**Kick-off: belt-driven linear stage, 250 mm stroke**

A rental firm lends automation sets to workshops, colleges and product developers. It wants a small motorised stage that moves a tool or fixture along a straight line by belt. Renters bolt it up in a new way every week, jam it, and run it into its ends. We expect to build 200 a year. It is a middle-priced product: it should feel solid, but price decides many orders.

**Performance**
- Stroke 250 mm, travel horizontal, payload 1.8 kg on the tool face.
- Speed 300 mm/s; thrust 36 N while running and 65 N from rest.
- 0.25 mm or finer for each full motor step.
- A jammed carriage must not make the drive skip belt teeth.
- A fully loaded carriage that hits its end at full speed must stop there, and the stage must stay usable.

**Size**
- At most 460 mm long, 120 mm wide with its motor, and 60 mm from the lowest point to the tool face, not counting the lead.
- At most 1.6 kg, since sets go out by courier.

**What it must fit**
- The firm's framing: 10-series T-slot, 25.4 mm grid, 1/4-20 screws. The stage must mount from its sides, from below and by one end.
- Tooling: six 1/4-20 holes, two rows of three, on a 25.4 mm grid.
- Motors and drivers from the firm's stock: NEMA 17 face, two-phase steppers, 24 V, 2.0 A a phase, four-way latching plug with 4.2 mm pitch. Driver, switches and emergency stop belong to the host machine.

**Use and care**
- Indoors, 10 to 40 °C, dust but no liquids.
- The returns counter must be able to change belt and motor with hand keys.

We are a small machine shop with lathes, mills, saws, a sheet-metal laser and brake, welding and 3D printers. Outside suppliers cast, mould, extrude, plate and grind for us, and we buy standard drive parts from catalogues.

# The design

## What the renters' use means in newtons

The motor stock is two-phase NEMA 17. With a 2 mm pitch belt on a 20-tooth wheel, one turn moves the carriage 40 mm, so a full step is 40/200 = 0.2 mm and 300 mm/s is 450 rpm. The pitch radius is 6.37 mm:

- 36 N needs 0.23 N m.
- 65 N needs 0.41 N m.
- A 48 mm long motor holds 0.59 N m, so a jam pulls 93 N. A shorter motor of about 0.4 N m would have nothing left at 65 N.

The hardest load is the end crash. Payload and carriage weigh 1.95 kg. With an estimated stiffness of 3.3 kN/mm, the blow is 0.3 × √(3.3×10⁶ × 1.95) + 36 ≈ 800 N.

## Where the belt and motor can go

| Choice | Taken | Alternative | Why it loses |
|---|---|---|---|
| Frame | 1 × 2 inch T-slot profile | Solid bar of the same size | 378 × 50.8 × 25.4 mm of aluminium is 1.32 kg, before rail and motor |
| | | 2 × 2 inch profile | 50.8 + 13 + 6.35 = 70 mm high |
| Belt path | Inside the upper and lower slots | Round the outside of the profile | Needs 44 teeth: 0.44 mm a step, and 0.91 N m at 65 N |
| Wheel | 20 teeth | 16 teeth | Tooth tips at 4.1 mm from mid-height would foul the slot floor at 4.5 |
| Motor | Beside the profile, shaft across | Upright below | 48 + 45 = 93 mm high |
| Guide | Ball rail on the centre land | Wheels on the profile's edges | They take the side slots needed for mounting |
| Belt tension | 40 N a run, with a keeper | 65 N a run, taut up to 65 N thrust | Shaft stress at rest rises from 132 to 214 MPa |

The pulley is sunk into a pocket in the profile, so its track lies on the slot's centre line. The tool face stands 11 mm above the motor, so wide tooling can pass over it.

## Keeping the short belt run in mesh

Near the motor, the run between pulley and carriage is only 8.5 mm long, against about 657 mm the other way round. The short run therefore sheds 99% of the thrust. At 36 N it keeps about 4 N; above about 40 N it goes slack.

More tension would cost the motor too much. At 40 N a run the pulley already puts 80 N on the shaft, 20.2 mm from the front bearing's middle: 80 × 20.2 / 12.27 = 132 MPa. A printed keeper stands 0.3 mm off the belt's back instead. A tooth is 0.75 mm high, so it cannot climb out. The keeper sits in the bracket's bore and moves with the motor.

To set tension, the motor slides along the side slot and two 1/4-20 screws clamp its bracket. No separate tensioner is needed.

## Carriage and belt ends

A size-12 long ball block carries an 88.9 × 50.8 × 6.35 mm plate. The rail is 300 mm long; block and stroke together use 297. The profile's top wall is only 2.2 mm thick, so the rail's M3 screws go into a 6 mm square nut bar in the hollow.

Two tabs reach from the plate into the upper slot. Each belt end bends 15° round its tab's nose and lies on a ramp, where a six-groove jaw presses it. The bend travels with the tab, so the belt does not flex there. The worst pull is 40 + 93 = 133 N, or 22 N a tooth.

## Idler end and running into the ends

The idler turns on two 5 × 9 × 3 bearings in a printed cap. A jam can load it with 2 × 93 = 186 N, but that pull presses the cap against the profile, so its screws need little torque.

The stops are 3 mm angle, 19 mm wide, one at each end. The plate hits 13 mm above the profile. Bending is worst 5 mm up: 797 × 8 / (19 × 3.05² / 6) = 216 MPa, against about 276 MPa yield. The root radius concentrates stress, and I expect its skin just to yield, so the angle must be thicker before release. From 4 mm up it would cut the stroke below 250 mm, so the stop near the motor must then move outward.

## Feet for mounting from below

The motor hangs 8.3 mm below the profile, so on a wide flat base the bare stage would need packers. The lower slot with the return run takes only flat nuts up to 3 mm thick and screws reaching 5.4 mm in. Two feet therefore lie across the underside. They are 10 mm thick, which keeps the motor 1.7 mm off the base.

Each foot hangs on one 1/4-20 screw in the free lower slot. It takes the framing's screws beside the profile, 76.2 mm apart, and the feet stand 254 mm apart: three and ten steps of the grid. At 5 N m their two screws clamp with about 7.8 kN, so the end crash asks for a friction of 797 / 7,800 = 0.10.

## Pieces for 200 a year

That volume pays for no moulds or dies.

| Piece | Material | Process | What it asks of the shape |
|---|---|---|---|
| Body | 6063-T6, anodised | Profile sawn, milled, tapped | Pocket corners R4.5 for the cutter |
| Nut bar | 6061-T6 | Sawn, drilled, tapped | Plain square bar |
| Carriage plate | 6061-T6 | Milled | All holes from one side |
| Belt tabs, jaws | 6061-T6 | Milled | Tab in two set-ups; jaw grooves drilled across |
| Motor bracket | 6061-T6 | Laser-cut, bored | Flat, no bends |
| Stops | 6061-T6 | Sawn from angle, milled | Constant section |
| Mounting feet | 6061-T6 | Sawn from flat bar, drilled | Plain bar, one counterbore |
| Idler cap | PETG | Printed, axle hole reamed | Pocket opens upward on the printer, so the warning in the top lies on the bed |
| End plate | PETG | Printed | Outer face on the bed |
| Belt keeper | ASA, for the motor's heat | Printed | 45° slope under the shoe |

Bought: rail and block, stepper, pulley and spacer, idler, belt of 356 teeth, pull-dowel axle, slot nuts, screws and plug. The motor's lead stays still; no cable moves with the carriage.

## Assembly and the returns counter

1. Slide in the slot nuts. With the body upside down, add the nut bar, end plate and cap. Fit the idler, then press in its axle.
2. Screw down the rail, moving the block aside for the screws beneath it.
3. Build motor, bracket, spacer, keeper and pulley as one unit, put it into the pocket and screw it on loosely.
4. Drop in the jaws, thread the belt, and add tabs and plate.
5. Slide the motor out until the plucked lower run rings at about 95 Hz, which is 40 N a run, tighten it, and set the stops.
6. Screw on the feet from below. They come last, since they cross the slot in which the belt is laid.

For a new belt, the feet, plate and tabs come off and the motor is slackened. With the belt off, the motor unit pulls out sideways. All of this takes hex keys. An M3 screw draws the idler's axle.

## Check against the brief

- **Stroke 250 mm:** met, 251.6 between stops.
- **Payload 1.8 kg:** met for a centred load, 18 N on a block rated 5,880 N static; overhanging tools still need a sum against its moment ratings.
- **300 mm/s and 36 N:** to be tested. The holding torque is 2.6 times the need, but torque falls with speed on a 24 V driver; the maker's curve must show 0.23 N m at 450 rpm.
- **65 N from rest:** to be tested; 0.41 of 0.59 N m, with the short run slack. If the driver's 2.0 A is the peak in microstepping, only 0.59 / √2 = 0.42 N m is left, so the firm must say which it is.
- **Step:** met, 0.2 mm against 0.25.
- **No skipped teeth:** to be tested in a jam, with the keeper fitted.
- **End crash:** to be tested. There are no bumpers. At 5 N m the stop's screw clamps with about 3.9 kN, so the stop's foot holds only if its friction is a little above 0.2; it needs a pin into the profile. The stops are off-centre, so a crash also twists the block by 797 × 12.7 mm = 10 N m. The payload, pushing on with about 700 N above the plate, tips it too; both belong in the block's moment sum.
- **Size:** met, 410 × 119 × 54.8 mm on its feet, within 460 × 120 × 60; without them it is 104 mm wide and 53 mm high.
- **Mass:** estimated at 1.52 kg, of which the feet with their screws and nuts take 0.14; to be weighed.
- **Mounting:** met; at the end, the screw on the belt's side may go in only 12 mm, where the pulley's pocket begins. From below the stage is bolted down by its feet, which come off again for mounting by the side; they put the tool face at 25.4 + 13 + 6.35 + 10 = 54.8 mm, within the 60. They need framing screws 5/8 inch long, which leave 15.9 - 10 - 2.2 = 3.7 mm of thread in the nut. Without the feet, the slot with the return run takes only flat nuts up to 3 mm thick and screws reaching 5.4 mm in.
- **Tool holes, motor face, plug:** met: six 1/4-20 on 25.4 mm, M3 on a 31 mm square, four ways at 4.2 mm. Tool screws may go no deeper than the plate's 6.35 mm, since the guide block lies right under it.
- **Hand keys:** met for taking apart and refitting; setting the belt's tension by its pitch also needs a tuner.
- **Dust and 10 to 40 °C:** to be tested. Block and bearings are shielded, but the upper belt slot is open. The PETG cap always bears 80 N of belt tension, so its creep at 40 °C must be measured.
- **Price:** not costed; to be done before release.

Also open: the overhung pulley loads the motor's shaft beyond what such motors are usually catalogued for, and a jam raises its stress to 173 × 20.2 / 12.27 = 285 MPa. Running at 36 N it reaches 116 × 20.2 / 12.27 = 191 MPa, reversed every turn. The motor's maker must confirm this load, or the pulley needs an outboard bearing. Screws that bear on PETG get 0.6 N m at most. There is no brake, so a stage turned upright drops its load when power goes. The brief asks for horizontal travel only, but renters bolt the stage up in a new way every week, so the idler cap carries the words NOT UPRIGHT, 9 mm high and sunk 0.6 mm into its top. The cap stays on in every way of mounting, while the end plate comes off. The warning does not hold the load; we have yet to ask the firm whether it wants a motor with a brake. The stops are too wide to pass beside the rail, so they cannot be moved in to shorten the stroke.

design.py (build123d, millimetres) builds the pieces and their assembly, and ends with product, the parts list, where each made piece names the folder of its shop programs. Its other words: bodies: what moves as one, the first standing still; joins: how the copies of a body hold; joints: a tree, each at 0 in the pose drawn; stops: copies that meet at the end of a range; couples: gears, screws, belts and cables; cables: drawn only; order: each copy with the way it comes from, and how far; show: about six seconds of the product at work; stands: false if it is held, hung or bolted down; mounted: what a wall, door or bench holds; bends: pressed aside as the other moves; in_place: wound, tied or threaded where it sits; carries: the load of its use; yearly: how many are made in a year; spec: the ratings, loads, sizes and flows of such a product; aside: pushed off its place meanwhile; drives: what moves each axis; tools: tool points with their payload. Part 1 of 2:

FILE: design.py
"""Belt-driven linear stage with 250 mm of stroke, on a 1 x 2 inch T-slot profile."""
import math

from build123d import *


# Threads and screw holes
UNC, UNC_PITCH, UNC_CLEAR = 6.35, 1.27, 6.8  # 1/4-20 UNC
M3, M3_PITCH, M3_CLEAR, M3_CLOSE = 3, 0.5, 3.4, 3.2
LEAD_IN = 0.4

# Body: 10-series T-slot profile 1020
GRID = 25.4
BODY_L, BODY_W, BODY_H, BODY_R = 378, 2 * GRID, GRID, 1.5
SLOT_Y = GRID / 2
MOUTH, LIP, LIP_R = 6.5, 2.2, 0.5
SLOT_W, SLOT_DEPTH, WEB = 14.8, 8.2, 2.2
CORE_HOLE = 5.2
END_TAP = 15
POCKET_X, POCKET_L = 28.5, 33
POCKET_H, POCKET_R, POCKET_DEPTH = 20, 4.5, 20
KEY_HOLE = 4
TOP = BODY_H / 2
CORE = TOP - SLOT_DEPTH
UNDER_LIP = TOP - LIP
SLOT_FLOOR, SLOT_KNEE = CORE - WEB / math.sqrt(2), SLOT_W / 2 + WEB / math.sqrt(2)

# Mounting feet: bars across the body's underside, thicker than the motor hangs below it, with holes for the framing's screws beside the body
MOUNT_X, MOUNT_W, MOUNT_L, MOUNT_T, MOUNT_R = (100, 100 + 10 * GRID), 25, 91, 10, 2
MOUNT_HOLES, MOUNT_SINK_D, MOUNT_SEAT = (-33, 3 * GRID - 33), 12, 6

# Nut bar for the rail's screws, in the profile's hollow
BAR_W, BAR_PLAY, BAR_SINK_D = 6, 0.2, 3.8

# Linear guide MGN12H
RAIL_X, RAIL_L, RAIL_W, RAIL_H = 53.5, 300, 12, 8
RAIL_FIRST, RAIL_PITCH, RAIL_HOLES = 10, 25, 12
RAIL_HOLE, RAIL_BORE, RAIL_BORE_DEPTH = 3.5, 6, 4.5
RAIL_EDGE, RELIEF_W, RELIEF_H = 0.4, 3.2, 0.6
BLOCK_L, BLOCK_W, BLOCK_TOP, BLOCK_UNDER = 32.4, 27, 13, 3
BLOCK_HOLES, BLOCK_TAP, BLOCK_GAP = 20, 3.5, 0.3
RETURN_L, WIPER_L = 5.3, 1.2
CAP_INSET, WIPER_GAP = 0.3, 0.05
WIPER_SCREW_Y, WIPER_SCREW_Z, WIPER_SCREW_D, WIPER_SCREW_L, WIPER_TAP = 7, 10.2, 1.6, 10, 4.5
BALL_D, BALL_Y, BALL_Z, BALL_TURN, BALLS, STRING = 2.38, 6.45, 5.6, 2, 32, 0.5
RACE_D = BALL_D + 0.06

# Carriage plate; its tool face has six 1/4-20 holes on the profile's grid
CARRIAGE_X = 170
PLATE_L, PLATE_W, PLATE_T, PLATE_R = 88.9, BODY_W, 6.35, 1.5
NOTCH_L, NOTCH_W, NOTCH_R = 6.35, 6.35, 1.3  # corner radius
SINK_D, SINK_DEPTH = 6, 3.4
TAB_SCREW_X = 33
PLATE_Z = TOP + BLOCK_TOP

# Belt GT2, 6 wide, on 20-tooth wheels: 40 mm a turn
BELT_PITCH, BELT_W, BELT_BACK, BELT_CORD = 2, 6, 0.63, 0.254
TOOTH_H, TOOTH_W = 0.75, 1.12
GROOVE_D, GROOVE_SINK = 1.2, 0.17
WHEEL_TEETH = 20
PITCH_R = WHEEL_TEETH * BELT_PITCH / (2 * math.pi)
WHEEL_R = PITCH_R - BELT_CORD
BACK = BELT_BACK - BELT_CORD  # from the pitch line to the belt's back
MOTOR_X, IDLER_X = 27, 393

# Belt tab and jaw: the belt comes in level with the wheels, bends round the tab's nose and is clamped on a ramp behind it
TAB_T, TAB_R, POST_L, POST_R, POST_EDGE = 6.2, 0.5, 6.1, 1.4, 0.3
TAB_IN, TAB_OUT = 23.2, PLATE_L / 2 - 0.1
TAB_TAP = 7
FOOT_T, FOOT_TOP = 5.6, 13.5
BEND_X, BEND_R, RAMP, GRIP_TEETH, NIP = 43.5, 8, 15, 6, 0.1
CLAMP_X, STEP_X, LEDGE_Z, REBATE_Z = 26.2, 29.3, 19, 12.4
JAW_OUT, SOLE_Z, HEEL_L, HEEL_H = 41.6, 5.1, 1.1, 0.4
GRIP_L = GRIP_TEETH * BELT_PITCH
JAW_FACE = NIP - BELT_CORD

# Stepper motor, NEMA 17 face: four M3 on a 31 square, pilot 22 x 2
MOTOR_W, MOTOR_HOLES, PILOT_D, PILOT_H = 42, 31, 22, 2
FRONT_L, STACK_L, REAR_L = 8, 30.5, 9.5
BELL_ROUND, STACK_ROUND, BELL_R, STACK_R = 53, 49.5, 1.5, 0.3
SHAFT_D, SHAFT_L, FLAT_L, FLAT_R = 5, 24, 18, 2
MOTOR_TAP, TIE_SINK_D, TIE_SINK, TIE_L = 4.5, 6.2, 2.5, 40
GROMMET_W, GROMMET_H, GROMMET_OUT, LEAD_D = 6, 9, 1, 4.3
GROMMET_IN, NECK_W, NECK_H = 2, 5, 7
ROTOR_D, AIR_GAP, YOKE_D, POLE_W, POLES = 22, 0.1, 36, 3.4, 8
SHOE_R, SHOE_GAP, COIL_IN, COIL_OUT, COIL_WALL = 12.5, 2, 12.8, 16.8, 2.6
BEARING_D, BEARING_W, BEARING_RING = 16, 5, 9  # 625
REAR_SEAT, WAVE_T, WAVE_BORE, BELL_ROOM, BELL_FLOOR = 7, 0.5, 11, 38, 2
MAGNET_D, MAGNET_L, SHOULDER_D, CUP_L = 18, 2, 8, 13.5
MOTOR_L = FRONT_L + STACK_L + REAR_L
STACK_Z = -FRONT_L - STACK_L / 2
LEAD_Z = 5.5 - MOTOR_L
REAR_BEARING_Z = REAR_L - MOTOR_L - REAR_SEAT + WAVE_T
AXIS_Z = MOUNT_T + TOP  # the feet stand on z = 0

# Motor bracket
BRACKET_T, BRACKET_CUT, BRACKET_R = 5, 3.5, 2.5
TAIL_END, TAIL_SCREWS = 49.5, (29.5, 44)
PILOT_BORE = 22.05
MOTOR_Y = BODY_W / 2 + BRACKET_T

# Pulley, in the profile's pocket
FLANGE_D, FLANGE_T, TRACK_W = 18, 1, 7
HUB_D, HUB_L, SET_SCREW_L = 16, 7.2, 5
SPACER_D, SPACER_BORE, SPACER_L = 8, 5.2, 6
SET_SCREW_Z = -TRACK_W / 2 - FLANGE_T - HUB_L / 2
TRACK_Z = SPACER_L + HUB_L + FLANGE_T + TRACK_W / 2  # from the motor's face to the slot's middle

# Belt keeper: its shoe stands closer to the belt's back than a tooth is high
KEEPER_D, KEEPER_T, KEEPER_HOLE, KEEPER_EDGE = 21.9, 2.9, 12, 4
SHOE_PLAY, FLANGE_PLAY, POCKET_PLAY, FUNNEL = 0.3, 0.4, 0.2, 4.8

# Idler cap, idler and end plate
CAP_L, CAP_SINK_D = 25.4, 11.5
CAP_SEAT = 3
IDLER_D, IDLER_W, IDLER_ROOM = 15, 10, 0.4
MR95_D, MR95_W, MR95_RING = 9, 3, 7
BOSS_D, BOSS_H, END_PLAY = 6.8, 0.6, 0.4
AXLE_D, AXLE_EDGE = 5, 0.5
AXLE_L, AXLE_TAP, AXLE_HOLE, AXLE_DEPTH = 24, 6, 4.97, 25.5
WINDOW_W, WINDOW_LOW = 7.6, 4.8
SPIGOT_W, SPIGOT_H, SPIGOT_L, SPIGOT_CUT = 15.8, 13, 2.4, 3.7
END_T, END_R, END_EDGE = 3.6, 2, 0.8
IDLER_AT = IDLER_X - BODY_L

# Warning sunk into the cap's top, in straight strokes: each runs from (across, up) to (across, up) about its letter's middle
SIGN, SIGN_STEP, SIGN_PITCH, SIGN_LINE, SIGN_STROKE, SIGN_DEPTH = ("NOT", "UPRIGHT"), 2, 6.6, 11, 1, 0.6
LEFT, RIGHT, HEAD, WAIST, BASE = (-1, -2, -1, 2), (1, -2, 1, 2), (-1, 2, 1, 2), (-1, 0, 1, 0), (-1, -2, 1, -2)
LETTERS = {
    "N": [LEFT, (-1, 2, 1, -2), RIGHT], "O": [LEFT, HEAD, RIGHT, BASE], "T": [HEAD, (0, -2, 0, 2)],
    "U": [LEFT, BASE, RIGHT], "P": [LEFT, HEAD, WAIST, (1, 0, 1, 2)], "R": [LEFT, HEAD, WAIST, (1, 0, 1, 2), (0, 0, 1, -2)],
    "I": [(0, -2, 0, 2)], "G": [LEFT, HEAD, BASE, (1, -2, 1, 0), (0, 0, 1, 0)], "H": [LEFT, WAIST, RIGHT],
}

# Stops, and slot nuts for 10-series T-slots
STOP_L, STOP_H, STOP_W, STOP_R, STOP_HOLE = 20, 18, 19, 1.5, 14
STOP_T, STOP_ROOT = 3, 2.5
STOP_HEELS = (31.5, BODY_L)
NUT_LONG, NUT_SHORT, NUT_NOSE = 13, 6.5, 5
DIMPLE_X, DIMPLE_D, DIMPLE_H = 9.5, 2.5, 0.6
NUT_W, NUT_H, NUT_SIDE = 11, 4.5, 2.5

# Plug: two rows of two at 4.2 mm (Mini-Fit), lying on the floor
PLUG_PITCH, PLUG_W, PLUG_BACK, TOWER_W, TOWER_L, CAVITY = 4.2, 9.6, 11, 3.7, 10, 2.6
PLUG_R, CONTACT_AT, CRIMP_L, SOCKET_L = 0.5, 3, 7, 8
LATCH_W, LATCH_RIB, TOWER_KEY, RIM_H, RIM_L = 5, 0.9, 0.8, 0.6, 1
LATCH = [(6.5, 0), (8.5, 0), (8.5, 1.6), (13, 1.6), (13, 0.7), (14, 0.7), (15.5, 2.2), (15.5, 2.8), (3.5, 2.8), (3.5, 3.3), (1.5, 3.3), (1.5, 1.6), (6.5, 1.6)]
LATCH_CHANNEL = [(4.5, 2.4), (14.5, 2.4), (14.5, 2.8), (4.5, 2.8)]
PLUG_AT, PLUG_YAW, PLUG_ROLL = (347.5, 101.5), -40, 58
PLUG_Z = (PLUG_W / 2 + RIM_H - PLUG_R) * math.cos(math.radians(PLUG_ROLL)) + (PLUG_W / 2 - PLUG_R) * math.sin(math.radians(PLUG_ROLL)) + PLUG_R

# Motor lead: four wires in a braided sleeve, with heat shrink at each end
WIRE_D, SHRINK_D, SLEEVE_D = 1.3, 4.2, 5
SHRINK_AT_MOTOR = [(63, 73, 21.7), (90, 72, 19.2)]
SLEEVE_ALONG = [(112, 71, 16.5), (131, 75, 13), (154, 84, 10), (176, 90, 8), (204, 89, 6), (237, 85, 4), (263, 88, 3), (300, 96, 3)]
SHRINK_AT_PLUG = [(322, 102, 4.5), (339, 104, 6)]

TRAVEL = (STOP_HEELS[0] + STOP_T + PLATE_L / 2 - CARRIAGE_X, STOP_HEELS[1] - STOP_T - PLATE_L / 2 - CARRIAGE_X)
RAIL_SCREWS_X = [RAIL_X + RAIL_FIRST + k * RAIL_PITCH for k in range(RAIL_HOLES)]
SET_SCREW_Y = SLOT_Y - SET_SCREW_Z
TOOL_HOLES = [(i * GRID, j * SLOT_Y) for j in (-1, 1) for i in (-1, 0, 1)]
BLOCK_SCREWS = [(i * BLOCK_HOLES / 2, j * BLOCK_HOLES / 2) for j in (-1, 1) for i in (-1, 1)]
TAB_SCREWS = [(i * TAB_SCREW_X, SLOT_Y) for i in (-1, 1)]
MOTOR_SCREWS = [(i * MOTOR_HOLES / 2, j * MOTOR_HOLES / 2) for j in (-1, 1) for i in (-1, 1)]
PLUG_WAYS = [(i * PLUG_PITCH / 2, j * PLUG_PITCH / 2) for j in (-1, 1) for i in (-1, 1)]
UP, DOWN = (Align.CENTER, Align.CENTER, Align.MIN), (Align.CENTER, Align.CENTER, Align.MAX)


# ---------------------------------------------------------------- made pieces

def body_section():
    """Six T-slots round two cores, and a hollow between the cores."""
    half = [(SLOT_FLOOR, CORE), (SLOT_W / 2, SLOT_KNEE), (SLOT_W / 2, UNDER_LIP), (MOUTH / 2, UNDER_LIP), (MOUTH / 2, TOP)]
    quarter = [(SLOT_Y - CORE, SLOT_FLOOR), (SLOT_Y - SLOT_KNEE, SLOT_W / 2), (SLOT_Y - SLOT_KNEE, UNDER_LIP)]
    upper = quarter + [(-u, v) for u, v in reversed(quarter)]
    with BuildSketch() as slot:
        Polygon(*half, *[(-u, v) for u, v in reversed(half)], align=None)
    with BuildSketch() as section:
        Rectangle(BODY_W, BODY_H)
        for side in (-1, 1):
            with Locations(*[Location((side * SLOT_Y, 0), turn) for turn in (0, 180, -90 * side)]):
                add(slot.sketch, mode=Mode.SUBTRACT)
        Polygon(*upper, *[(-u, -v) for u, v in upper], align=None, mode=Mode.SUBTRACT)
        corner = lambda v: math.isclose(abs(v.X), BODY_W / 2) and math.isclose(abs(v.Y), TOP)
        fillet([v for v in section.vertices() if not corner(v)], LIP_R)
        fillet([v for v in section.vertices() if corner(v)], BODY_R)
        with GridLocations(GRID, 0, 2, 1):
            Circle(CORE_HOLE / 2, mode=Mode.SUBTRACT)
    return section.sketch


def make_body():
    with BuildPart() as body:
        with BuildSketch(Plane.YZ):
            add(body_section())
        extrude(amount=BODY_L)
        # pulley pocket behind the bracket, long enough to slide the motor
        with BuildSketch(Plane.XZ.offset(-BODY_W / 2)):
            with Locations((POCKET_X, 0)):
                RectangleRounded(POCKET_L, POCKET_H, POCKET_R)
        extrude(amount=POCKET_DEPTH, mode=Mode.SUBTRACT)
        with Locations(*[(x, 0, TOP) for x in RAIL_SCREWS_X]):
            Cylinder(M3_CLOSE / 2, LIP + 1, align=DOWN, mode=Mode.SUBTRACT)
        # way for a key to the pulley's set screws, from below
        with Locations((MOTOR_X, SET_SCREW_Y, 0)):
            Cylinder(KEY_HOLE / 2, TOP, align=DOWN, mode=Mode.SUBTRACT)
        # end mount: two 1/4-20 holes, 25.4 apart, in each end
        for start in (0, BODY_L - END_TAP):
            with BuildSketch(Plane.YZ.offset(start)):
                with GridLocations(GRID, 0, 2, 1):
                    Circle(UNC / 2)
            extrude(amount=END_TAP, mode=Mode.SUBTRACT)
    return body.part


def make_nut_bar():
    """Placed as the body is; z = 0 bears under the centre land."""
    with BuildPart() as bar:
        with BuildSketch(Plane.YZ.offset(BAR_PLAY)):
            Rectangle(BAR_W, BAR_W, align=(Align.CENTER, Align.MAX))
        extrude(amount=BODY_L - 2 * BAR_PLAY)
        with Locations(*[(x, 0) for x in RAIL_SCREWS_X]):
            CounterSinkHole(M3 / 2, BAR_SINK_D / 2, counter_sink_angle=90)
    return bar.part


def make_carriage_plate():
    with BuildPart() as plate:
        with BuildSketch():
            RectangleRounded(PLATE_L, PLATE_W, PLATE_R)
            with Locations((-PLATE_L / 2, SLOT_Y), (PLATE_L / 2, SLOT_Y)):
                RectangleRounded(2 * NOTCH_L, NOTCH_W, NOTCH_R, mode=Mode.SUBTRACT)
        extrude(amount=PLATE_T)
        with Locations(*[(x, y, PLATE_T) for x, y in TOOL_HOLES]):
            Hole(UNC / 2)
        with Locations(*[(x, y, PLATE_T) for x, y in BLOCK_SCREWS + TAB_SCREWS]):
            CounterBoreHole(M3_CLEAR / 2, SINK_D / 2, SINK_DEPTH)
    return plate.part


def ramp_point(along, out):
    """In a tab's side view: along the ramp from the end of the nose's bend, and out from the belt's pitch line toward its back."""
    return Vector(BEND_X, PITCH_R + BEND_R) + Vector(-along, out - BEND_R).rotate(Axis.Z, -RAMP)


def ramp_z(x, out):
    foot = ramp_point(0, out)
    return foot.Y + (foot.X - x) * math.tan(math.radians(RAMP))


GROOVES = [ramp_point((k + 0.5) * BELT_PITCH, JAW_FACE - GROOVE_SINK) for k in range(GRIP_TEETH)]


def make_belt_tab():
    """Origin under the carriage's middle, on the belt's centre plane, at the height of the wheels' axes."""
    nose = PITCH_R + BACK
    with BuildPart() as tab:
        with BuildSketch(Plane.XZ):
            with BuildLine():
                # nose and ramp, the rebate for the jaw and the ledge for its screw
                Polyline((BEND_X, nose), (TAB_OUT, nose), (TAB_OUT, PLATE_Z), (STEP_X, PLATE_Z), (STEP_X, LEDGE_Z), (TAB_IN, LEDGE_Z),
                         (TAB_IN, REBATE_Z), (STEP_X, REBATE_Z), (STEP_X, ramp_z(STEP_X, BACK)), ramp_point(0, BACK))
                RadiusArc(ramp_point(0, BACK), (BEND_X, nose), BACK - BEND_R)
            make_face()
        extrude(amount=TAB_T / 2, both=True)
        # post that keys into the plate's notch
        with BuildSketch(Plane.XY.offset(PLATE_Z)) as post:
            with Locations((TAB_OUT - POST_L / 2, 0)):
                Rectangle(POST_L, TAB_T)
            fillet(post.vertices().group_by(Axis.X)[0], POST_R)
        extrude(amount=PLATE_T)
        # the foot is thinner, to run in the slot's mouth
        with BuildSketch(Plane.YZ.offset(TAB_IN)):
            with Locations((0, FOOT_TOP)):
                Rectangle(TAB_T, FOOT_TOP, align=(Align.CENTER, Align.MAX))
                Rectangle(FOOT_T, FOOT_TOP, align=(Align.CENTER, Align.MAX), mode=Mode.SUBTRACT)
        extrude(amount=TAB_OUT - TAB_IN, mode=Mode.SUBTRACT)
        with BuildSketch(Plane.XY.offset(nose)) as plan:
            with Locations((TAB_IN, 0)):
                Rectangle(TAB_OUT - TAB_IN, TAB_T, align=(Align.MIN, Align.CENTER))
            fillet(plan.vertices().group_by(Axis.X)[-1], TAB_R)
        extrude(amount=PLATE_Z + PLATE_T - nose, mode=Mode.INTERSECT)
        chamfer(tab.faces().sort_by(Axis.Z)[-1].edges(), POST_EDGE)
        with Locations((TAB_SCREW_X, 0, PLATE_Z)):
            Hole(M3 / 2, TAB_TAP)
        with Locations((CLAMP_X, 0, LEDGE_Z)):
            Hole(M3_CLEAR / 2)
    return tab.part


def make_belt_jaw():
    """A toe clamp, placed as its tab is: it rocks on its heel, so its screw squeezes a belt of any thickness. Its boss bears on the tab's step."""
    boss = REBATE_Z - HEEL_H
    with BuildPart() as jaw:
        with BuildSketch(Plane.XZ):
            Polygon((TAB_IN, SOLE_Z), (JAW_OUT, SOLE_Z), (JAW_OUT, ramp_z(JAW_OUT, JAW_FACE)), (STEP_X, ramp_z(STEP_X, JAW_FACE)), (STEP_X, boss),
                    (TAB_IN + HEEL_L, boss), (TAB_IN + HEEL_L, REBATE_Z), (TAB_IN, REBATE_Z), align=None)
            with Locations(*GROOVES):
                Circle(GROOVE_D / 2, mode=Mode.SUBTRACT)
        extrude(amount=FOOT_T / 2, both=True)
        with Locations((CLAMP_X, 0, boss)):
            Hole(M3 / 2)
    return jaw.part


def bracket_outline():
    head, cut = MOTOR_W / 2, MOTOR_W / 2 - BRACKET_CUT
    half = [(TAIL_END, TOP), (head, TOP), (head, cut), (cut, head), (-cut, head), (-head, cut)]
    with BuildSketch() as outline:
        Polygon(*half, *[(x, -y) for x, y in reversed(half)], align=None)
        fillet(outline.vertices().filter_by(lambda v: abs(v.X - head) + abs(abs(v.Y) - TOP) < 1e-6), BRACKET_R / 2)
        fillet(outline.vertices().filter_by(lambda v: v.X > TAIL_END - 1e-6 or abs(v.Y) > cut - 1e-6), BRACKET_R)
    return outline.sketch


def make_motor_bracket():
    """The motor lies on z = 0, the body against z = BRACKET_T."""
    with BuildPart() as bracket:
        extrude(bracket_outline(), amount=BRACKET_T)
        with Locations(Plane(origin=(0, 0, 0), z_dir=(0, 0, -1))):
            CounterSinkHole(PILOT_BORE / 2, PILOT_BORE / 2 + LEAD_IN, counter_sink_angle=90)
        with Locations(*MOTOR_SCREWS):
            Hole(M3_CLEAR / 2)
        with Locations(*[(x, 0) for x in TAIL_SCREWS]):
            Hole(UNC_CLEAR / 2)
    return bracket.part


def make_belt_keeper():
    """Placed as the motor is. Its ring sits in the bracket's bore, so the shoe stays true to the pulley wherever the motor is slid."""
    outer, wall, shoe = KEEPER_D / 2, FLANGE_D / 2 + FLANGE_PLAY, PITCH_R + BACK + SHOE_PLAY
    near, far = TRACK_Z - TRACK_W / 2 + FLANGE_PLAY / 2, TRACK_Z + TRACK_W / 2 - FLANGE_PLAY
    with BuildPart() as keeper:
        with BuildSketch(Plane.XZ):
            Polygon((wall, PILOT_H + KEEPER_T), (outer, PILOT_H + KEEPER_T), (outer, far), (shoe, far), (shoe, near + wall - shoe), (wall, near), align=None)
        revolve(axis=Axis.Z)
        # only the outboard side stands; the pocket's walls keep it from turning
        with Locations((-KEEPER_EDGE, 0, 0)):
            Box(outer, POCKET_H - 2 * POCKET_PLAY, far, align=(Align.MAX, Align.CENTER, Align.MIN), mode=Mode.INTERSECT)
        # funnel that leads the belt's end in from the upper slot
        with BuildSketch(Plane.XY.offset(SPACER_L + HUB_L)):
            Polygon((0, -FUNNEL), (0, outer), (-FUNNEL - outer, outer), align=None)
        extrude(amount=far, mode=Mode.SUBTRACT)
        with BuildSketch(Plane.XY.offset(PILOT_H)):
            Circle(outer)
            Circle(KEEPER_HOLE / 2, mode=Mode.SUBTRACT)
        extrude(amount=KEEPER_T)
        chamfer(keeper.faces().sort_by(Axis.Z)[0].outer_wire().edges(), LEAD_IN)
    return keeper.part


def angle_section(height):
    """Aluminium angle with a root radius; its heel is the origin."""
    with BuildSketch() as section:
        Rectangle(STOP_L, STOP_T, align=Align.MIN)
        Rectangle(STOP_T, height, align=Align.MIN)
        fillet(section.vertices().sort_by_distance((STOP_T, STOP_T))[0], STOP_ROOT)
    return section.sketch


def make_stop():
    """A length of angle with its heel on the y axis."""
    with BuildPart() as stop:
        with BuildSketch(Plane.XZ):
            add(angle_section(STOP_H))
        extrude(amount=STOP_W / 2, both=True)
        fillet(stop.edges().filter_by(Axis.Y).sort_by_distance((0, 0, 0))[0], STOP_R)
        fillet(stop.edges().filter_by(Axis.Z).group_by(Axis.X)[-1], STOP_R)
        fillet(stop.edges().filter_by(Axis.X).group_by(Axis.Z)[-1], STOP_R)
        with Locations((STOP_HOLE, 0, STOP_T)):
            Hole(UNC_CLEAR / 2)
    return stop.part


def make_mounting_foot():
    """The body's underside lies on z = 0, with its middle on the x axis."""
    with BuildPart() as foot:
        with BuildSketch():
            with Locations((0, sum(MOUNT_HOLES) / 2)):
                RectangleRounded(MOUNT_W, MOUNT_L, MOUNT_R)
        extrude(amount=-MOUNT_T)
        with Locations(*[(0, y, 0) for y in MOUNT_HOLES]):
            Hole(UNC_CLEAR / 2)
        # its own screw goes up into the slot without the belt
        with Locations(Plane(origin=(0, -SLOT_Y, -MOUNT_T), z_dir=(0, 0, -1))):
            CounterBoreHole(UNC_CLEAR / 2, MOUNT_SINK_D / 2, MOUNT_T - MOUNT_SEAT)
    return foot.part


def spigot_section():
    """It fits the profile's hollow, and a notch in it carries the nut bar's end, either way up."""
    with BuildSketch(Plane.YZ) as section:
        Rectangle(SPIGOT_W, SPIGOT_H)
        chamfer(section.vertices(), SPIGOT_CUT)
        with Locations(*[(0, s * (UNDER_LIP - BAR_W / 2)) for s in (-1, 1)]):
            Rectangle(BAR_W + 2 * BAR_PLAY, BAR_W + 2 * BAR_PLAY, mode=Mode.SUBTRACT)
    return section.sketch


def sign_strokes():
    """The warning's strokes on the cap's top: (middle, length, turn). It reads from the cap's end."""
    strokes = []
    for row, word in enumerate(SIGN):
        for k, letter in enumerate(word):
            middle = Vector(CAP_L / 2 + (row - 0.5) * SIGN_LINE, (k - (len(word) - 1) / 2) * SIGN_PITCH)
            for u1, v1, u2, v2 in LETTERS[letter]:
                way = Vector(v1 - v2, u2 - u1) * SIGN_STEP
                corner = SIGN_STROKE if u1 == u2 or v1 == v2 else 0
                strokes.append((middle + Vector(-v1 - v2, u1 + u2) * (SIGN_STEP / 2), way.length + corner, math.degrees(math.atan2(way.Y, way.X))))
    return strokes


def make_idler_cap():
    """The face x = 0 lies on the body's end."""
    room, wall = IDLER_D / 2 + IDLER_ROOM, (IDLER_W + END_PLAY) / 2 + BOSS_H
    with BuildPart() as cap:
        with BuildSketch(Plane.YZ):
            RectangleRounded(BODY_W, BODY_H, BODY_R)
        extrude(amount=CAP_L)
        # spigot
        extrude(spigot_section(), amount=SPIGOT_L, dir=(-1, 0, 0))
        chamfer(cap.faces().sort_by(Axis.X)[0].edges(), LEAD_IN)
        # idler pocket, open below; its round end cradles the flanges in line with the axle's hole
        with BuildSketch(Plane.XZ.offset(-SLOT_Y)):
            with Locations((IDLER_AT, 0)):
                Circle(room)
                Rectangle(2 * room, TOP, align=(Align.CENTER, Align.MAX))
        extrude(amount=wall, both=True, mode=Mode.SUBTRACT)
        chamfer(cap.faces().sort_by(Axis.Z)[0].inner_wires()[0].edges(), LEAD_IN)
        # two screws; the one on the belt's side passes through the idler's pocket
        with Locations(Plane.YZ.offset(CAP_L)):
            with GridLocations(GRID, 0, 2, 1):
                CounterBoreHole(UNC_CLEAR / 2, CAP_SINK_D / 2, CAP_L - CAP_SEAT)
        # ways for the two belt runs
        with BuildSketch(Plane.YZ):
            with Locations((SLOT_Y, (WINDOW_LOW + room) / 2)):
                Rectangle(WINDOW_W, room - WINDOW_LOW)
            with Locations((SLOT_Y, -(WINDOW_LOW + TOP) / 2)):
                Rectangle(WINDOW_W, TOP - WINDOW_LOW)
        extrude(amount=IDLER_AT, mode=Mode.SUBTRACT)
        # bosses that touch only the bearings' inner rings
        with Locations(*[Plane(origin=(IDLER_AT, SLOT_Y + s * wall, 0), z_dir=(0, -s, 0)) for s in (-1, 1)]):
            Cone(BOSS_D / 2 + BOSS_H, BOSS_D / 2, BOSS_H, align=UP)
        # reamed hole: the axle is pressed through the outer wall and into the inner one until it is flush
        with Locations(Plane(origin=(IDLER_AT, BODY_W / 2, 0), z_dir=(0, 1, 0))):
            CounterSinkHole(AXLE_HOLE / 2, AXLE_HOLE / 2 + LEAD_IN, AXLE_DEPTH, 90)
        # warning against upright use
        with BuildSketch(Plane.XY.offset(TOP)):
            for middle, length, turn in sign_strokes():
                with Locations(middle):
                    Rectangle(length, SIGN_STROKE, rotation=turn)
        extrude(amount=-SIGN_DEPTH, mode=Mode.SUBTRACT)
    return cap.part


def make_end_plate():
    """The face x = 0 lies on the body's end."""
    with BuildPart() as plate:
        with BuildSketch(Plane.YZ):
            RectangleRounded(BODY_W, BODY_H, END_R)
        extrude(amount=-END_T)
        chamfer(plate.faces().sort_by(Axis.X)[0].edges(), END_EDGE)
        # spigot
        extrude(spigot_section(), amount=SPIGOT_L, dir=(1, 0, 0))
        chamfer(plate.faces().sort_by(Axis.X)[-1].edges(), LEAD_IN)
        with Locations(Plane.YZ):
            with GridLocations(GRID, 0, 2, 1):
                Hole(UNC_CLEAR / 2)
    return plate.part


# ---------------------------------------------------------------- linear guide, bought

def make_rail():
    with BuildPart() as rail:
        with BuildSketch(Plane.YZ) as section:
            Rectangle(RAIL_W, RAIL_H, align=(Align.CENTER, Align.MIN))
            chamfer(section.vertices(), RAIL_EDGE)
            with Locations((-BALL_Y, BALL_Z), (BALL_Y, BALL_Z)):
                Circle(RACE_D / 2, mode=Mode.SUBTRACT)
                Rectangle(RELIEF_W, RELIEF_H, mode=Mode.SUBTRACT)
        extrude(amount=RAIL_L)
        with Locations(*[(x - RAIL_X, 0, RAIL_H) for x in RAIL_SCREWS_X]):
            CounterBoreHole(RAIL_HOLE / 2, RAIL_BORE / 2, RAIL_BORE_DEPTH)
    return rail.part


def saddle(inset, gap):
    """The block's section astride the rail."""
    with BuildSketch(Plane.YZ) as section:
        with Locations((0, BLOCK_UNDER)):
            Rectangle(BLOCK_W - 2 * inset, BLOCK_TOP - BLOCK_UNDER - inset, align=(Align.CENTER, Align.MIN))
        chamfer(section.vertices(), RAIL_EDGE)
        Rectangle(RAIL_W + 2 * gap, RAIL_H + gap, align=(Align.CENTER, Align.MIN), mode=Mode.SUBTRACT)
    return section.sketch


def make_guide_block():
    with BuildPart() as block:
        extrude(saddle(0, BLOCK_GAP), amount=BLOCK_L / 2, both=True)
        # races and return bores
        with BuildSketch(Plane.YZ):
            with Locations(*[(s * y, BALL_Z) for s in (-1, 1) for y in (BALL_Y, BALL_Y + 2 * BALL_TURN)]):
                Circle(RACE_D / 2)
        extrude(amount=BLOCK_L / 2, both=True, mode=Mode.SUBTRACT)
        with Locations(*[(x, y, BLOCK_TOP) for x, y in BLOCK_SCREWS]):
            Hole(M3 / 2, BLOCK_TAP + 0.5)
        with Locations(Plane.YZ.offset(-BLOCK_L / 2), Plane.YZ.offset(BLOCK_L / 2)):
            with Locations((-WIPER_SCREW_Y, WIPER_SCREW_Z), (WIPER_SCREW_Y, WIPER_SCREW_Z)):
                Hole(WIPER_SCREW_D / 2, WIPER_TAP)
    return block.part


def make_return_cap():
    with BuildPart() as cap:
        extrude(saddle(CAP_INSET, BLOCK_GAP), amount=RETURN_L, dir=(1, 0, 0))
        # grooves that turn the balls
        with Locations((0, -BALL_Y - BALL_TURN, BALL_Z), (0, BALL_Y + BALL_TURN, BALL_Z)):
            Torus(BALL_TURN, RACE_D / 2 + 0.05, mode=Mode.SUBTRACT)
        with Locations(Plane.YZ):
            with Locations((-WIPER_SCREW_Y, WIPER_SCREW_Z), (0, WIPER_SCREW_Z), (WIPER_SCREW_Y, WIPER_SCREW_Z)):
                Hole(WIPER_SCREW_D / 2)
    return cap.part


def make_wiper():
    with BuildPart() as wiper:
        extrude(saddle(CAP_INSET, WIPER_GAP), amount=WIPER_L, dir=(1, 0, 0))
        with Locations(Plane.YZ):
            with Locations((-WIPER_SCREW_Y, WIPER_SCREW_Z), (0, WIPER_SCREW_Z), (WIPER_SCREW_Y, WIPER_SCREW_Z)):
                Hole(WIPER_SCREW_D / 2)
    return wiper.part


def make_ball_loop():
    # one circuit of balls, strung together as one solid
    track = SlotCenterToCenter(BLOCK_L, 2 * BALL_TURN).wire()
    with BuildPart() as loop:
        with BuildSketch():
            SlotCenterToCenter(BLOCK_L, 2 * BALL_TURN + STRING)
            SlotCenterToCenter(BLOCK_L, 2 * BALL_TURN - STRING, mode=Mode.SUBTRACT)
        extrude(amount=STRING / 2, both=True)
        with Locations(*[track @ ((k + 0.5) / BALLS) for k in range(BALLS)]):
            Sphere(BALL_D / 2)
    return loop.part


# ---------------------------------------------------------------- stepper motor, bought; its face is z = 0 and its shaft points to +z

def motor_section(round_d, edge_r):
    with BuildSketch() as section:
        Rectangle(MOTOR_W, MOTOR_W)
        Circle(round_d / 2, mode=Mode.INTERSECT)
        fillet(section.vertices(), edge_r)
    return section.sketch


def make_motor_front_bell():
    with BuildPart() as bell:
        extrude(motor_section(BELL_ROUND, BELL_R), amount=-FRONT_L)
        Cylinder(PILOT_D / 2, PILOT_H, align=UP)
        chamfer(bell.faces().sort_by(Axis.Z)[-1].edges(), LEAD_IN)
        with Locations((0, 0, -FRONT_L)):
            Cylinder(BELL_ROOM / 2, COIL_WALL + 1, align=UP, mode=Mode.SUBTRACT)
        Cylinder(BEARING_D / 2, BEARING_W, align=DOWN, mode=Mode.SUBTRACT)
        Hole(WAVE_BORE / 2)
        with Locations(*MOTOR_SCREWS):
            Hole(M3 / 2)
    return bell.part


def make_motor_stator():
    # lamination stack with eight poles, without their fine teeth
    with BuildPart() as stator:
        with BuildSketch(Plane.XY.offset(-FRONT_L)):
            add(motor_section(STACK_ROUND, STACK_R))
            Circle(YOKE_D / 2, mode=Mode.SUBTRACT)
            Circle(SHOE_R)
            with PolarLocations(YOKE_D / 2, POLES):
                Rectangle(YOKE_D / 2, POLE_W, align=(Align.MAX, Align.CENTER))
            with PolarLocations(SHOE_R, POLES, 180 / POLES):
                Rectangle(2 * SHOE_GAP, SHOE_GAP, mode=Mode.SUBTRACT)
            Circle(ROTOR_D / 2 + AIR_GAP, mode=Mode.SUBTRACT)
            with Locations(*MOTOR_SCREWS):
                Circle(M3_CLEAR / 2, mode=Mode.SUBTRACT)
        extrude(amount=-STACK_L)
    return stator.part


def make_motor_coil():
    with BuildPart() as coil:
        with BuildSketch(Plane.YZ.offset(COIL_IN)):
            with Locations((0, STACK_Z)):
                RectangleRounded(POLE_W + 2 * COIL_WALL, STACK_L + 2 * COIL_WALL, COIL_WALL)
                Rectangle(POLE_W, STACK_L, mode=Mode.SUBTRACT)
        extrude(amount=COIL_OUT - COIL_IN)
    return coil.part


def make_motor_rear_bell():
    with BuildPart() as bell:
        with BuildSketch(Plane.XY.offset(-MOTOR_L)):
            add(motor_section(BELL_ROUND, BELL_R))
        extrude(amount=REAR_L)
        chamfer(bell.faces().sort_by(Axis.Z)[0].edges(), LEAD_IN)
        with BuildSketch(Plane.XY.offset(REAR_L - MOTOR_L)):
            Circle(BELL_ROOM / 2)
            Circle(BEARING_D / 2 + 2, mode=Mode.SUBTRACT)
        extrude(amount=BELL_FLOOR - REAR_L, mode=Mode.SUBTRACT)
        with Locations((0, 0, REAR_L - MOTOR_L)):
            CounterBoreHole(WAVE_BORE / 2, BEARING_D / 2, REAR_SEAT, REAR_SEAT + 1)
        with Locations(Plane(origin=(0, 0, -MOTOR_L), z_dir=(0, 0, -1))):
            with Locations(*MOTOR_SCREWS):
                CounterBoreHole(M3_CLEAR / 2, TIE_SINK_D / 2, TIE_SINK)
        with Locations((MOTOR_W / 2, 0, LEAD_Z)):
            Box(4 * GROMMET_IN, NECK_H, NECK_W, mode=Mode.SUBTRACT)
    return bell.part


def make_motor_grommet():
    with BuildPart() as grommet:
        with BuildSketch(Plane.YZ.offset(MOTOR_W / 2)):
            with Locations((0, LEAD_Z)):
                RectangleRounded(GROMMET_H, GROMMET_W, 0.6)
        extrude(amount=GROMMET_OUT)
        with BuildSketch(Plane.YZ.offset(MOTOR_W / 2)):
            with Locations((0, LEAD_Z)):
                Rectangle(NECK_H, NECK_W)
        extrude(amount=-GROMMET_IN)
        with Locations(Plane.YZ):
            with Locations((0, LEAD_Z)):
                Hole(LEAD_D / 2, MOTOR_W)
    return grommet.part


def make_motor_rotor():
    # shaft and two pole cups with the magnet between them, without their 50 teeth
    with BuildPart() as rotor:
        with Locations((0, 0, REAR_BEARING_Z)):
            Cylinder(SHAFT_D / 2, SHAFT_L - REAR_BEARING_Z, align=UP)
        chamfer(rotor.faces().sort_by(Axis.Z)[-1].edges(), LEAD_IN)
        with Locations((0, 0, -BEARING_W)):
            Cylinder(SHOULDER_D / 2, -REAR_BEARING_Z - 2 * BEARING_W, align=DOWN)
        with Locations((0, 0, STACK_Z)):
            Cylinder(MAGNET_D / 2, MAGNET_L)
        with Locations(*[(0, 0, STACK_Z + s * (MAGNET_L + CUP_L) / 2) for s in (-1, 1)]):
            Cylinder(ROTOR_D / 2, CUP_L)
        with Locations((FLAT_R, 0, SHAFT_L)):
            Box(1, SHAFT_D, FLAT_L, align=(Align.MIN, Align.CENTER, Align.MAX), mode=Mode.SUBTRACT)
    return rotor.part


def make_ring(outer, inner, width):
    """A bearing ring or a washer, standing on z = 0."""
    with BuildPart() as ring:
        with BuildSketch():
            Circle(outer / 2)
            Circle(inner / 2, mode=Mode.SUBTRACT)
        extrude(amount=width)
    return ring.part


# ---------------------------------------------------------------- belt drive, bought

def wheel_section():
    with BuildSketch() as section:
        Circle(WHEEL_R)
        with PolarLocations(WHEEL_R - GROOVE_SINK, WHEEL_TEETH):
            Circle(GROOVE_D / 2, mode=Mode.SUBTRACT)
    return section.sketch


def make_pulley():
    """The belt's centre plane is z = 0; the hub faces the motor."""
    with BuildPart() as pulley:
        extrude(wheel_section(), amount=TRACK_W / 2, both=True)
        with Locations((0, 0, -(TRACK_W + FLANGE_T) / 2), (0, 0, (TRACK_W + FLANGE_T) / 2)):
            Cylinder(FLANGE_D / 2, FLANGE_T)
        with Locations((0, 0, SET_SCREW_Z)):
            Cylinder(HUB_D / 2, HUB_L)
        Hole(SHAFT_D / 2)
        chamfer(pulley.faces().sort_by(Axis.Z)[0].edges(), LEAD_IN)
        with Locations(*[Plane(origin=(0, 0, SET_SCREW_Z), z_dir=way) for way in ((1, 0, 0), (0, 1, 0))]):
            Cylinder(M3 / 2, HUB_D / 2, align=UP, mode=Mode.SUBTRACT)
    return pulley.part


def make_idler():
    with BuildPart() as idler:
        extrude(wheel_section(), amount=TRACK_W / 2, both=True)
        with Locations((0, 0, -(TRACK_W + IDLER_W) / 4), (0, 0, (TRACK_W + IDLER_W) / 4)):
            Cylinder(IDLER_D / 2, (IDLER_W - TRACK_W) / 2)
        with Locations((0, 0, (MR95_W - IDLER_W) / 2), (0, 0, (IDLER_W - MR95_W) / 2)):
            Cylinder(MR95_D / 2, MR95_W, mode=Mode.SUBTRACT)
        Hole(MR95_D / 2 - 0.6)
    return idler.part


def belt_runs():
    """The pitch line, clockwise from its end in one jaw to its end in the other: (length, start, heading in radians, radius or 0)."""
    ramp, runs = math.radians(RAMP), []
    at = Vector(CARRIAGE_X, 0) + ramp_point(GRIP_L, 0)
    for length, heading, radius in (
            (GRIP_L, -ramp, 0), (BEND_R * ramp, -ramp, -BEND_R), (IDLER_X - CARRIAGE_X - BEND_X, 0, 0), (PITCH_R * math.pi, 0, PITCH_R),
            (IDLER_X - MOTOR_X, -math.pi, 0),
            (PITCH_R * math.pi, -math.pi, PITCH_R), (CARRIAGE_X - BEND_X - MOTOR_X, 0, 0), (BEND_R * ramp, 0, -BEND_R), (GRIP_L, ramp, 0)):
        runs.append((length, at, heading, radius))
        at = run_point(runs[-1], length, 0)
    return runs


def run_point(run, along, out):
    _, start, heading, radius = run
    normal = lambda a: Vector(-math.sin(a), math.cos(a))
    if radius:
        return start - normal(heading) * radius + normal(heading - along / radius) * (radius + out)
    return start + Vector(math.cos(heading), math.sin(heading)) * along + normal(heading) * out


BELT_RUNS = belt_runs()
IDLER_RUN, PULLEY_RUN = [k for k, run in enumerate(BELT_RUNS) if run[3] == PITCH_R]
BELT_L = sum(run[0] for run in BELT_RUNS)
BELT_TEETH = math.floor(BELT_L / BELT_PITCH)
TOOTH_STEP = BELT_L / BELT_TEETH  # the tension stretches it


def belt_point(along, out):
    for run in BELT_RUNS:
        if along <= run[0] + 1e-6:
            return run_point(run, along, out)
        along -= run[0]


def wheel_angle(run, centre_x):
    """The turn that puts a wheel's groove under the belt's first tooth on that run."""
    tooth = math.ceil(sum(r[0] for r in BELT_RUNS[:run]) / TOOTH_STEP - 0.5) + 0.5
    at = belt_point(tooth * TOOTH_STEP, 0)
    return math.degrees(math.atan2(at.Y, at.X - centre_x))


def make_belt():
    """An open length, from one jaw round idler and pulley to the other."""
    root = -BELT_CORD
    edges, at = [], belt_point(0, root)
    for along in ((k + 0.5) * TOOTH_STEP for k in range(BELT_TEETH)):
        start, end = belt_point(along - TOOTH_W / 2, root), belt_point(along + TOOTH_W / 2, root)
        edges += [Line(at, start).edge(), ThreePointArc(start, belt_point(along, root - TOOTH_H), end).edge()]
        at = end
    corners = [*[run_point(run, 0, BACK) for run in BELT_RUNS], belt_point(BELT_L, BACK)]
    with BuildPart() as belt:
        with BuildSketch(Plane.XZ):
            with BuildLine():
                add(edges)
                Line(belt_point(0, root), corners[0])
                for run, start, end in zip(BELT_RUNS, corners, corners[1:]):
                    if run[3]:
                        ThreePointArc(start, run_point(run, run[0] / 2, BACK), end)
                    else:
                        Line(start, end)
                Polyline(corners[-1], belt_point(BELT_L, root), at)
            make_face()
        extrude(amount=BELT_W / 2, both=True)
    return belt.part


# ---------------------------------------------------------------- fasteners and plug, bought

def shank_of(d, length):
    """A plain thread from z = 0 down, with a chamfered end."""
    with BuildPart() as shank:
        Cylinder(d / 2, length, align=DOWN)
        chamfer(shank.faces().sort_by(Axis.Z)[0].edges(), 0.12 * d)
    return shank.part


def hex_socket(key, top, depth):
    with BuildPart() as socket:
        with BuildSketch(Plane.XY.offset(top)):
            RegularPolygon(key / 2, 6, major_radius=False)
        extrude(amount=-depth)
    return socket.part


def make_cap_screw(d, length, head_d, head_h, key):
    with BuildPart() as screw:
        Cylinder(head_d / 2, head_h, align=UP)
        chamfer(screw.faces().sort_by(Axis.Z)[-1].edges(), 0.08 * d)
        add(shank_of(d, length))
        add(hex_socket(key, head_h, 0.55 * head_h), mode=Mode.SUBTRACT)
    return screw.part


def make_button_screw(d, length, head_d, head_h, key, flange_d=0, flange_t=0):
    rim, crown = flange_t + 0.15 * head_h, 0.65 * key
    with BuildPart() as screw:
        with BuildSketch(Plane.XZ):
            with BuildLine():
                Polyline((crown, flange_t + head_h), (0, flange_t + head_h), (0, 0), (head_d / 2, 0), (head_d / 2, rim))
                RadiusArc((head_d / 2, rim), (crown, flange_t + head_h), -0.55 * head_d)
            make_face()
        revolve(axis=Axis.Z)
        if flange_d:
            Cylinder(flange_d / 2, flange_t, align=UP)
        add(shank_of(d, length))
        add(hex_socket(key, flange_t + head_h, 0.65 * head_h), mode=Mode.SUBTRACT)
    return screw.part


def make_pan_screw(d, length, head_d, head_h):
    with BuildPart() as screw:
        Cylinder(head_d / 2, head_h, align=UP)
        fillet(screw.faces().sort_by(Axis.Z)[-1].edges(), 0.55 * head_h)
        add(shank_of(d, length))
        with BuildSketch(Plane.XY.offset(head_h)):
            Rectangle(0.55 * head_d, 0.14 * head_d)
            Rectangle(0.14 * head_d, 0.55 * head_d)
        extrude(amount=-0.6 * head_h, mode=Mode.SUBTRACT)
    return screw.part


def make_set_screw():
    with BuildPart() as screw:
        add(shank_of(M3, SET_SCREW_L))
        add(hex_socket(1.5, 0, 1.6), mode=Mode.SUBTRACT)
    return screw.part


def make_idler_axle():
    """A pull dowel: a screw in its outer end, z = 0, draws it out again."""
    with BuildPart() as axle:
        Cylinder(AXLE_D / 2, AXLE_L, align=DOWN)
        chamfer(axle.edges().filter_by(GeomType.CIRCLE), AXLE_EDGE)
        Hole(M3 / 2, AXLE_TAP)
    return axle.part


def make_slot_nut():
    """10-series slot nut with an offset thread; z = 0 bears under the lips."""
    foot = NUT_W / 2 - (NUT_H - NUT_SIDE)
    with BuildPart() as nut:
        with BuildSketch(Plane.YZ.offset(-NUT_SHORT)):
            Polygon((-NUT_W / 2, 0), (-NUT_W / 2, -NUT_SIDE), (-foot, -NUT_H), (foot, -NUT_H), (NUT_W / 2, -NUT_SIDE), (NUT_W / 2, 0), align=None)
        extrude(amount=NUT_SHORT + NUT_LONG)
        with BuildSketch() as plan:
            with Locations((-NUT_SHORT, 0)):
                Rectangle(NUT_SHORT + NUT_LONG, NUT_W, align=(Align.MIN, Align.CENTER))
            fillet(plan.vertices().group_by(Axis.X)[-1], NUT_NOSE)
        extrude(amount=-NUT_H, mode=Mode.INTERSECT)
        Hole(UNC / 2)
        with Locations((DIMPLE_X, 0)):
            Hole(DIMPLE_D / 2, DIMPLE_H)
    return nut.part


def make_plug():
    """The wires come in at x = 0; two of the four towers are keyed."""
    with BuildPart() as plug:
        with BuildSketch(Plane.YZ):
            RectangleRounded(PLUG_W, PLUG_W, PLUG_R)
        extrude(amount=PLUG_BACK)
        # rim for the fingers
        with BuildSketch(Plane.YZ):
            RectangleRounded(PLUG_W, PLUG_W + 2 * RIM_H, PLUG_R)
        extrude(amount=RIM_L)
        for y, z in PLUG_WAYS:
            with BuildSketch(Plane.YZ.offset(PLUG_BACK)) as tower:
                with Locations((y, z)):
                    Rectangle(TOWER_W, TOWER_W)
                if y * z > 0:
                    chamfer(tower.vertices().group_by(Axis.Y)[0], TOWER_KEY)
            extrude(amount=TOWER_L)
        # latch: thumb pad, root and hook
        with BuildSketch(Plane.XZ):
            with Locations((0, PLUG_W / 2)):
                Polygon(*LATCH, align=None)
        extrude(amount=LATCH_W / 2, both=True)
        # channel between the two ribs on the latch's back
        with BuildSketch(Plane.XZ):
            with Locations((0, PLUG_W / 2)):
                Polygon(*LATCH_CHANNEL, align=None)
        extrude(amount=LATCH_W / 2 - LATCH_RIB, both=True, mode=Mode.SUBTRACT)
        with BuildSketch(Plane.YZ):
            with Locations(*PLUG_WAYS):
                Rectangle(CAVITY, CAVITY)
        extrude(amount=PLUG_BACK + TOWER_L, mode=Mode.SUBTRACT)
    return plug.part


def make_contact():
    with BuildPart() as contact:
        with BuildSketch(Plane.YZ.offset(CONTACT_AT)):
            Circle(CAVITY / 2 - 0.2)
        extrude(amount=CRIMP_L)
        with BuildSketch(Plane.YZ.offset(CONTACT_AT + CRIMP_L)):
            Rectangle(CAVITY, CAVITY)
            Rectangle(CAVITY / 2, CAVITY / 2, mode=Mode.SUBTRACT)
        extrude(amount=SOCKET_L)
    return contact.part


def facing(origin, z_dir, x_dir=(1, 0, 0)):
    return Plane(origin=origin, x_dir=x_dir, z_dir=z_dir).location

frame_at = Pos(0, 0, AXIS_Z)
block_at = frame_at * Pos(CARRIAGE_X, 0, TOP)
plate_at = frame_at * Pos(CARRIAGE_X, 0, PLATE_Z)
motor_at = facing((MOTOR_X, MOTOR_Y, AXIS_Z), (0, -1, 0))
rotor_at = motor_at * Rot(0, 0, wheel_angle(PULLEY_RUN, MOTOR_X))
pulley_at = rotor_at * Pos(0, 0, TRACK_Z)
idler_at = facing((IDLER_X, SLOT_Y, AXIS_Z), (0, -1, 0)) * Rot(0, 0, wheel_angle(IDLER_RUN, IDLER_X))
stops_at = [frame_at * Pos(x, -SLOT_Y, TOP) * Rot(0, 0, turn) for x, turn in zip(STOP_HEELS, (0, 180))]
feet_at = [frame_at * Pos(x, 0, -TOP) for x in MOUNT_X]
plug_at = Pos(*PLUG_AT, PLUG_Z) * Rot(0, 0, PLUG_YAW) * Rot(PLUG_ROLL, 0, 0)
ends = [Rot(0, 0, 180), Rot(0, 0, 0)]
tabs_at = [frame_at * Pos(CARRIAGE_X, SLOT_Y, 0) * end for end in ends]

if __name__ == "__main__":
    tab, jaw, stop, slot_nut, contact = make_belt_tab(), make_belt_jaw(), make_stop(), make_slot_nut(), make_contact()
    mounting_foot = make_mounting_foot()
    return_cap, wiper, ball_loop, coil = make_return_cap(), make_wiper(), make_ball_loop(), make_motor_coil()
    m3x6, m3x8, m3x12 = (make_cap_screw(M3, length, 5.5, 3, 2.5) for length in (6, 8, 12))
    motor_screw, set_screw = make_button_screw(M3, 8, 5.7, 1.65, 2), make_set_screw()
    tie_screw, wiper_screw = make_pan_screw(M3, TIE_L, 5.6, 2.4), make_pan_screw(WIPER_SCREW_D, WIPER_SCREW_L, 3.2, 1)
    stop_screw, end_screw = make_button_screw(UNC, 9.5, 11.1, 3.35, 3.97), make_button_screw(UNC, 12.7, 11.1, 3.35, 3.97)
    bracket_screw, cap_screw = make_button_screw(UNC, 12.7, 11.1, 2.6, 3.97, 14.2, 1.2), make_cap_screw(UNC, 12.7, 9.5, 3.2, 3.18)
    motor_inner, motor_outer = make_ring(BEARING_RING, SHAFT_D, BEARING_W), make_ring(BEARING_D, BEARING_RING + 0.1, BEARING_W)
    idler_inner, idler_outer = make_ring(MR95_RING, AXLE_D, MR95_W), make_ring(MR95_D, MR95_RING + 0.1, MR95_W)
    assembly = Compound(children=[
        frame_at * make_body(),  # Body-1
        frame_at * Pos(0, 0, UNDER_LIP) * make_nut_bar(),  # Nut bar-1
        frame_at * Pos(RAIL_X, 0, TOP) * make_rail(),  # Rail-1
        *[frame_at * Pos(x, 0, TOP + RAIL_H - RAIL_BORE_DEPTH) * m3x12 for x in RAIL_SCREWS_X],  # Rail screw
        block_at * make_guide_block(),  # Guide block-1
        *[block_at * end * Pos(BLOCK_L / 2, 0, 0) * return_cap for end in ends],  # Return cap
        *[block_at * end * Pos(BLOCK_L / 2 + RETURN_L, 0, 0) * wiper for end in ends],  # Wiper
        *[block_at * end * Pos(BLOCK_L / 2 + RETURN_L + WIPER_L, s * WIPER_SCREW_Y, WIPER_SCREW_Z) * Rot(0, 90, 0) * wiper_screw for end in ends for s in (-1, 1)],  # Wiper screw
        *[block_at * end * Pos(0, BALL_Y + BALL_TURN, BALL_Z) * ball_loop for end in ends],  # Ball loop
        plate_at * make_carriage_plate(),  # Carriage plate-1
        *[plate_at * Pos(x, y, PLATE_T - SINK_DEPTH) * m3x6 for x, y in BLOCK_SCREWS],  # Plate screw
        *[at * tab for at in tabs_at],  # Belt tab
        *[at * jaw for at in tabs_at],  # Belt jaw
        *[at * Pos(CLAMP_X, 0, LEDGE_Z) * m3x12 for at in tabs_at],  # Jaw screw
        *[plate_at * Pos(x, y, PLATE_T - SINK_DEPTH) * m3x8 for x, y in TAB_SCREWS],  # Tab screw
        motor_at * make_motor_bracket(),  # Motor bracket-1
        *[facing((MOTOR_X + x, MOTOR_Y, AXIS_Z), (0, 1, 0)) * bracket_screw for x in TAIL_SCREWS],  # Bracket screw
        motor_at * make_motor_front_bell(),  # Motor front bell-1
        motor_at * make_motor_stator(),  # Motor stator-1
        *[motor_at * Rot(0, 0, k * 360 / POLES) * coil for k in range(POLES)],  # Motor coil
        motor_at * make_motor_rear_bell(),  # Motor rear bell-1
        motor_at * make_motor_grommet(),  # Motor grommet-1
        *[motor_at * Pos(x, y, TIE_SINK - MOTOR_L) * Rot(180, 0, 0) * tie_screw for x, y in MOTOR_SCREWS],  # Motor tie screw
        *[motor_at * Pos(0, 0, z) * motor_outer for z in (-BEARING_W, REAR_BEARING_Z)],  # Motor bearing outer ring
        *[motor_at * Pos(0, 0, z) * motor_inner for z in (-BEARING_W, REAR_BEARING_Z)],  # Motor bearing inner ring
        motor_at * Pos(0, 0, REAR_BEARING_Z - WAVE_T) * make_ring(BEARING_D, WAVE_BORE, WAVE_T),  # Motor wave washer-1
        rotor_at * make_motor_rotor(),  # Motor rotor-1
        *[motor_at * Pos(x, y, BRACKET_T) * motor_screw for x, y in MOTOR_SCREWS],  # Motor screw
        rotor_at * make_ring(SPACER_D, SPACER_BORE, SPACER_L),  # Pulley spacer-1
        pulley_at * make_pulley(),  # Pulley-1
        motor_at * make_belt_keeper(),  # Belt keeper-1
        *[pulley_at * Rot(0, 0, turn) * Pos(r + SET_SCREW_L, 0, SET_SCREW_Z) * Rot(0, 90, 0) * set_screw for turn, r in ((0, FLAT_R), (90, SHAFT_D / 2))],  # Set screw
        frame_at * Pos(0, SLOT_Y, 0) * make_belt(),  # Belt-1
        frame_at * Pos(BODY_L, 0, 0) * make_idler_cap(),  # Idler cap-1
        *[facing((BODY_L + CAP_SEAT, s * SLOT_Y, AXIS_Z), (1, 0, 0), (0, 1, 0)) * cap_screw for s in (-1, 1)],  # Cap screw
        idler_at * make_idler(),  # Idler-1
        *[idler_at * Pos(0, 0, z) * idler_outer for z in (-IDLER_W / 2, IDLER_W / 2 - MR95_W)],  # Idler bearing outer ring
        *[idler_at * Pos(0, 0, z) * idler_inner for z in (-IDLER_W / 2, IDLER_W / 2 - MR95_W)],  # Idler bearing inner ring
        facing((IDLER_X, BODY_W / 2, AXIS_Z), (0, 1, 0)) * make_idler_axle(),  # Idler axle-1
        frame_at * make_end_plate(),  # End plate-1
        *[facing((-END_T, s * SLOT_Y, AXIS_Z), (-1, 0, 0), (0, 1, 0)) * end_screw for s in (-1, 1)],  # End screw
        *[at * stop for at in stops_at],  # Stop
        *[at * Pos(STOP_HOLE, 0, STOP_T) * stop_screw for at in stops_at],  # Stop screw
        *[at * Pos(STOP_HOLE, 0, -LIP) * slot_nut for at in stops_at],  # Slot nut
        *[facing((MOTOR_X + x, BODY_W / 2 - LIP, AXIS_Z), (0, 1, 0), (s, 0, 0)) * slot_nut for x, s in zip(TAIL_SCREWS, (-1, 1))],  # Slot nut
        *[at * Pos(0, -SLOT_Y, LIP) * Rot(180, 0, 0) * slot_nut for at in feet_at],  # Slot nut
        *[at * mounting_foot for at in feet_at],  # Mounting foot
        *[at * Pos(0, -SLOT_Y, -MOUNT_SEAT) * Rot(180, 0, 0) * end_screw for at in feet_at],  # Foot screw
        plug_at * make_plug(),  # Plug-1
        *[plug_at * Pos(0, y, z) * contact for y, z in PLUG_WAYS],  # Contact
    ])


def copies(name, count, first=1):
    return [f"{name}-{k}" for k in range(first, first + count)]


def thread(male, d, pitch, start, end):
    return {"male": male, "d": d, "pitch": pitch, "from": list(start), "to": list(end)}


def unc_screw(kind, length):
    return {"bought": kind, "material": "alloy steel 42CrMo4", "finish": "blackened steel", "threads": [thread(True, UNC, UNC_PITCH, (0, 0, 0), (0, 0, -length))]}


def point(at, *offset):
    return list((at * Pos(*offset)).position)


GUIDE = "linear ball guide MGN12H, rail 300 mm with long block, 5880 N static"
STEPPER = "stepper motor NEMA 17 x 48, 1.8 deg, 2.0 A, 0.59 N m"
PLUG = "latching plug Mini-Fit 4.2 mm, 4 ways with crimp contacts, 9 A"
BLOCK = ["Guide block-1", *copies("Return cap", 2), *copies("Wiper", 2), *copies("Wiper screw", 4), *copies("Ball loop", 2)]
MOTOR_CASE = ["Motor stator-1", "Motor front bell-1", "Motor rear bell-1", "Motor grommet-1", "Motor wave washer-1", *copies("Motor coil", POLES), *copies("Motor tie screw", 4), *copies("Motor bearing outer ring", 2)]
MOTOR_ROTOR = ["Motor rotor-1", *copies("Motor bearing inner ring", 2)]
IDLER = "GT2 idler pulley, 20 teeth, 5 mm bore, with two MR95ZZ ball bearings"
PLUG_WAY = Vector(1, 0, 0).rotate(Axis.Z, PLUG_YAW)
LEAD = [Vector(p) for p in (point(motor_at, MOTOR_W / 2 - GROMMET_IN, 0, LEAD_Z), *SHRINK_AT_MOTOR, *SLEEVE_ALONG, *SHRINK_AT_PLUG)]
LEAD_WAYS = [Vector(1, 0, 0), *[(b - a).normalized() for a, b in zip(LEAD, LEAD[2:])], Vector(1, 0, 0)]


def along_lead(first, last, shift=(0, 0, 0)):
    return [["frame", list(at + Vector(shift)), list(way)] for at, way in zip(LEAD[first:last + 1], LEAD_WAYS[first:])]


def wire(colour, y, z):
    """One core, from the motor's windings to its contact in the plug."""
    spread = (Rot(PLUG_ROLL, 0, 0) * Pos(0, y, z)).position * (WIRE_D / PLUG_PITCH)
    winding = [["frame", list(Vector(point(motor_at, COIL_IN + WIRE_D, 0, LEAD_Z)) + spread), [1, 0, 0]]]
    cavity = [["frame", point(plug_at, x, y, z), list(PLUG_WAY)] for x in (0, CONTACT_AT)]
    return {"d": WIRE_D, "finish": f"{colour} plastic", "through": winding + along_lead(0, len(LEAD) - 1, spread) + cavity}


SLEEVE_FROM, SLEEVE_TO = len(SHRINK_AT_MOTOR), len(SHRINK_AT_MOTOR) + len(SLEEVE_ALONG)
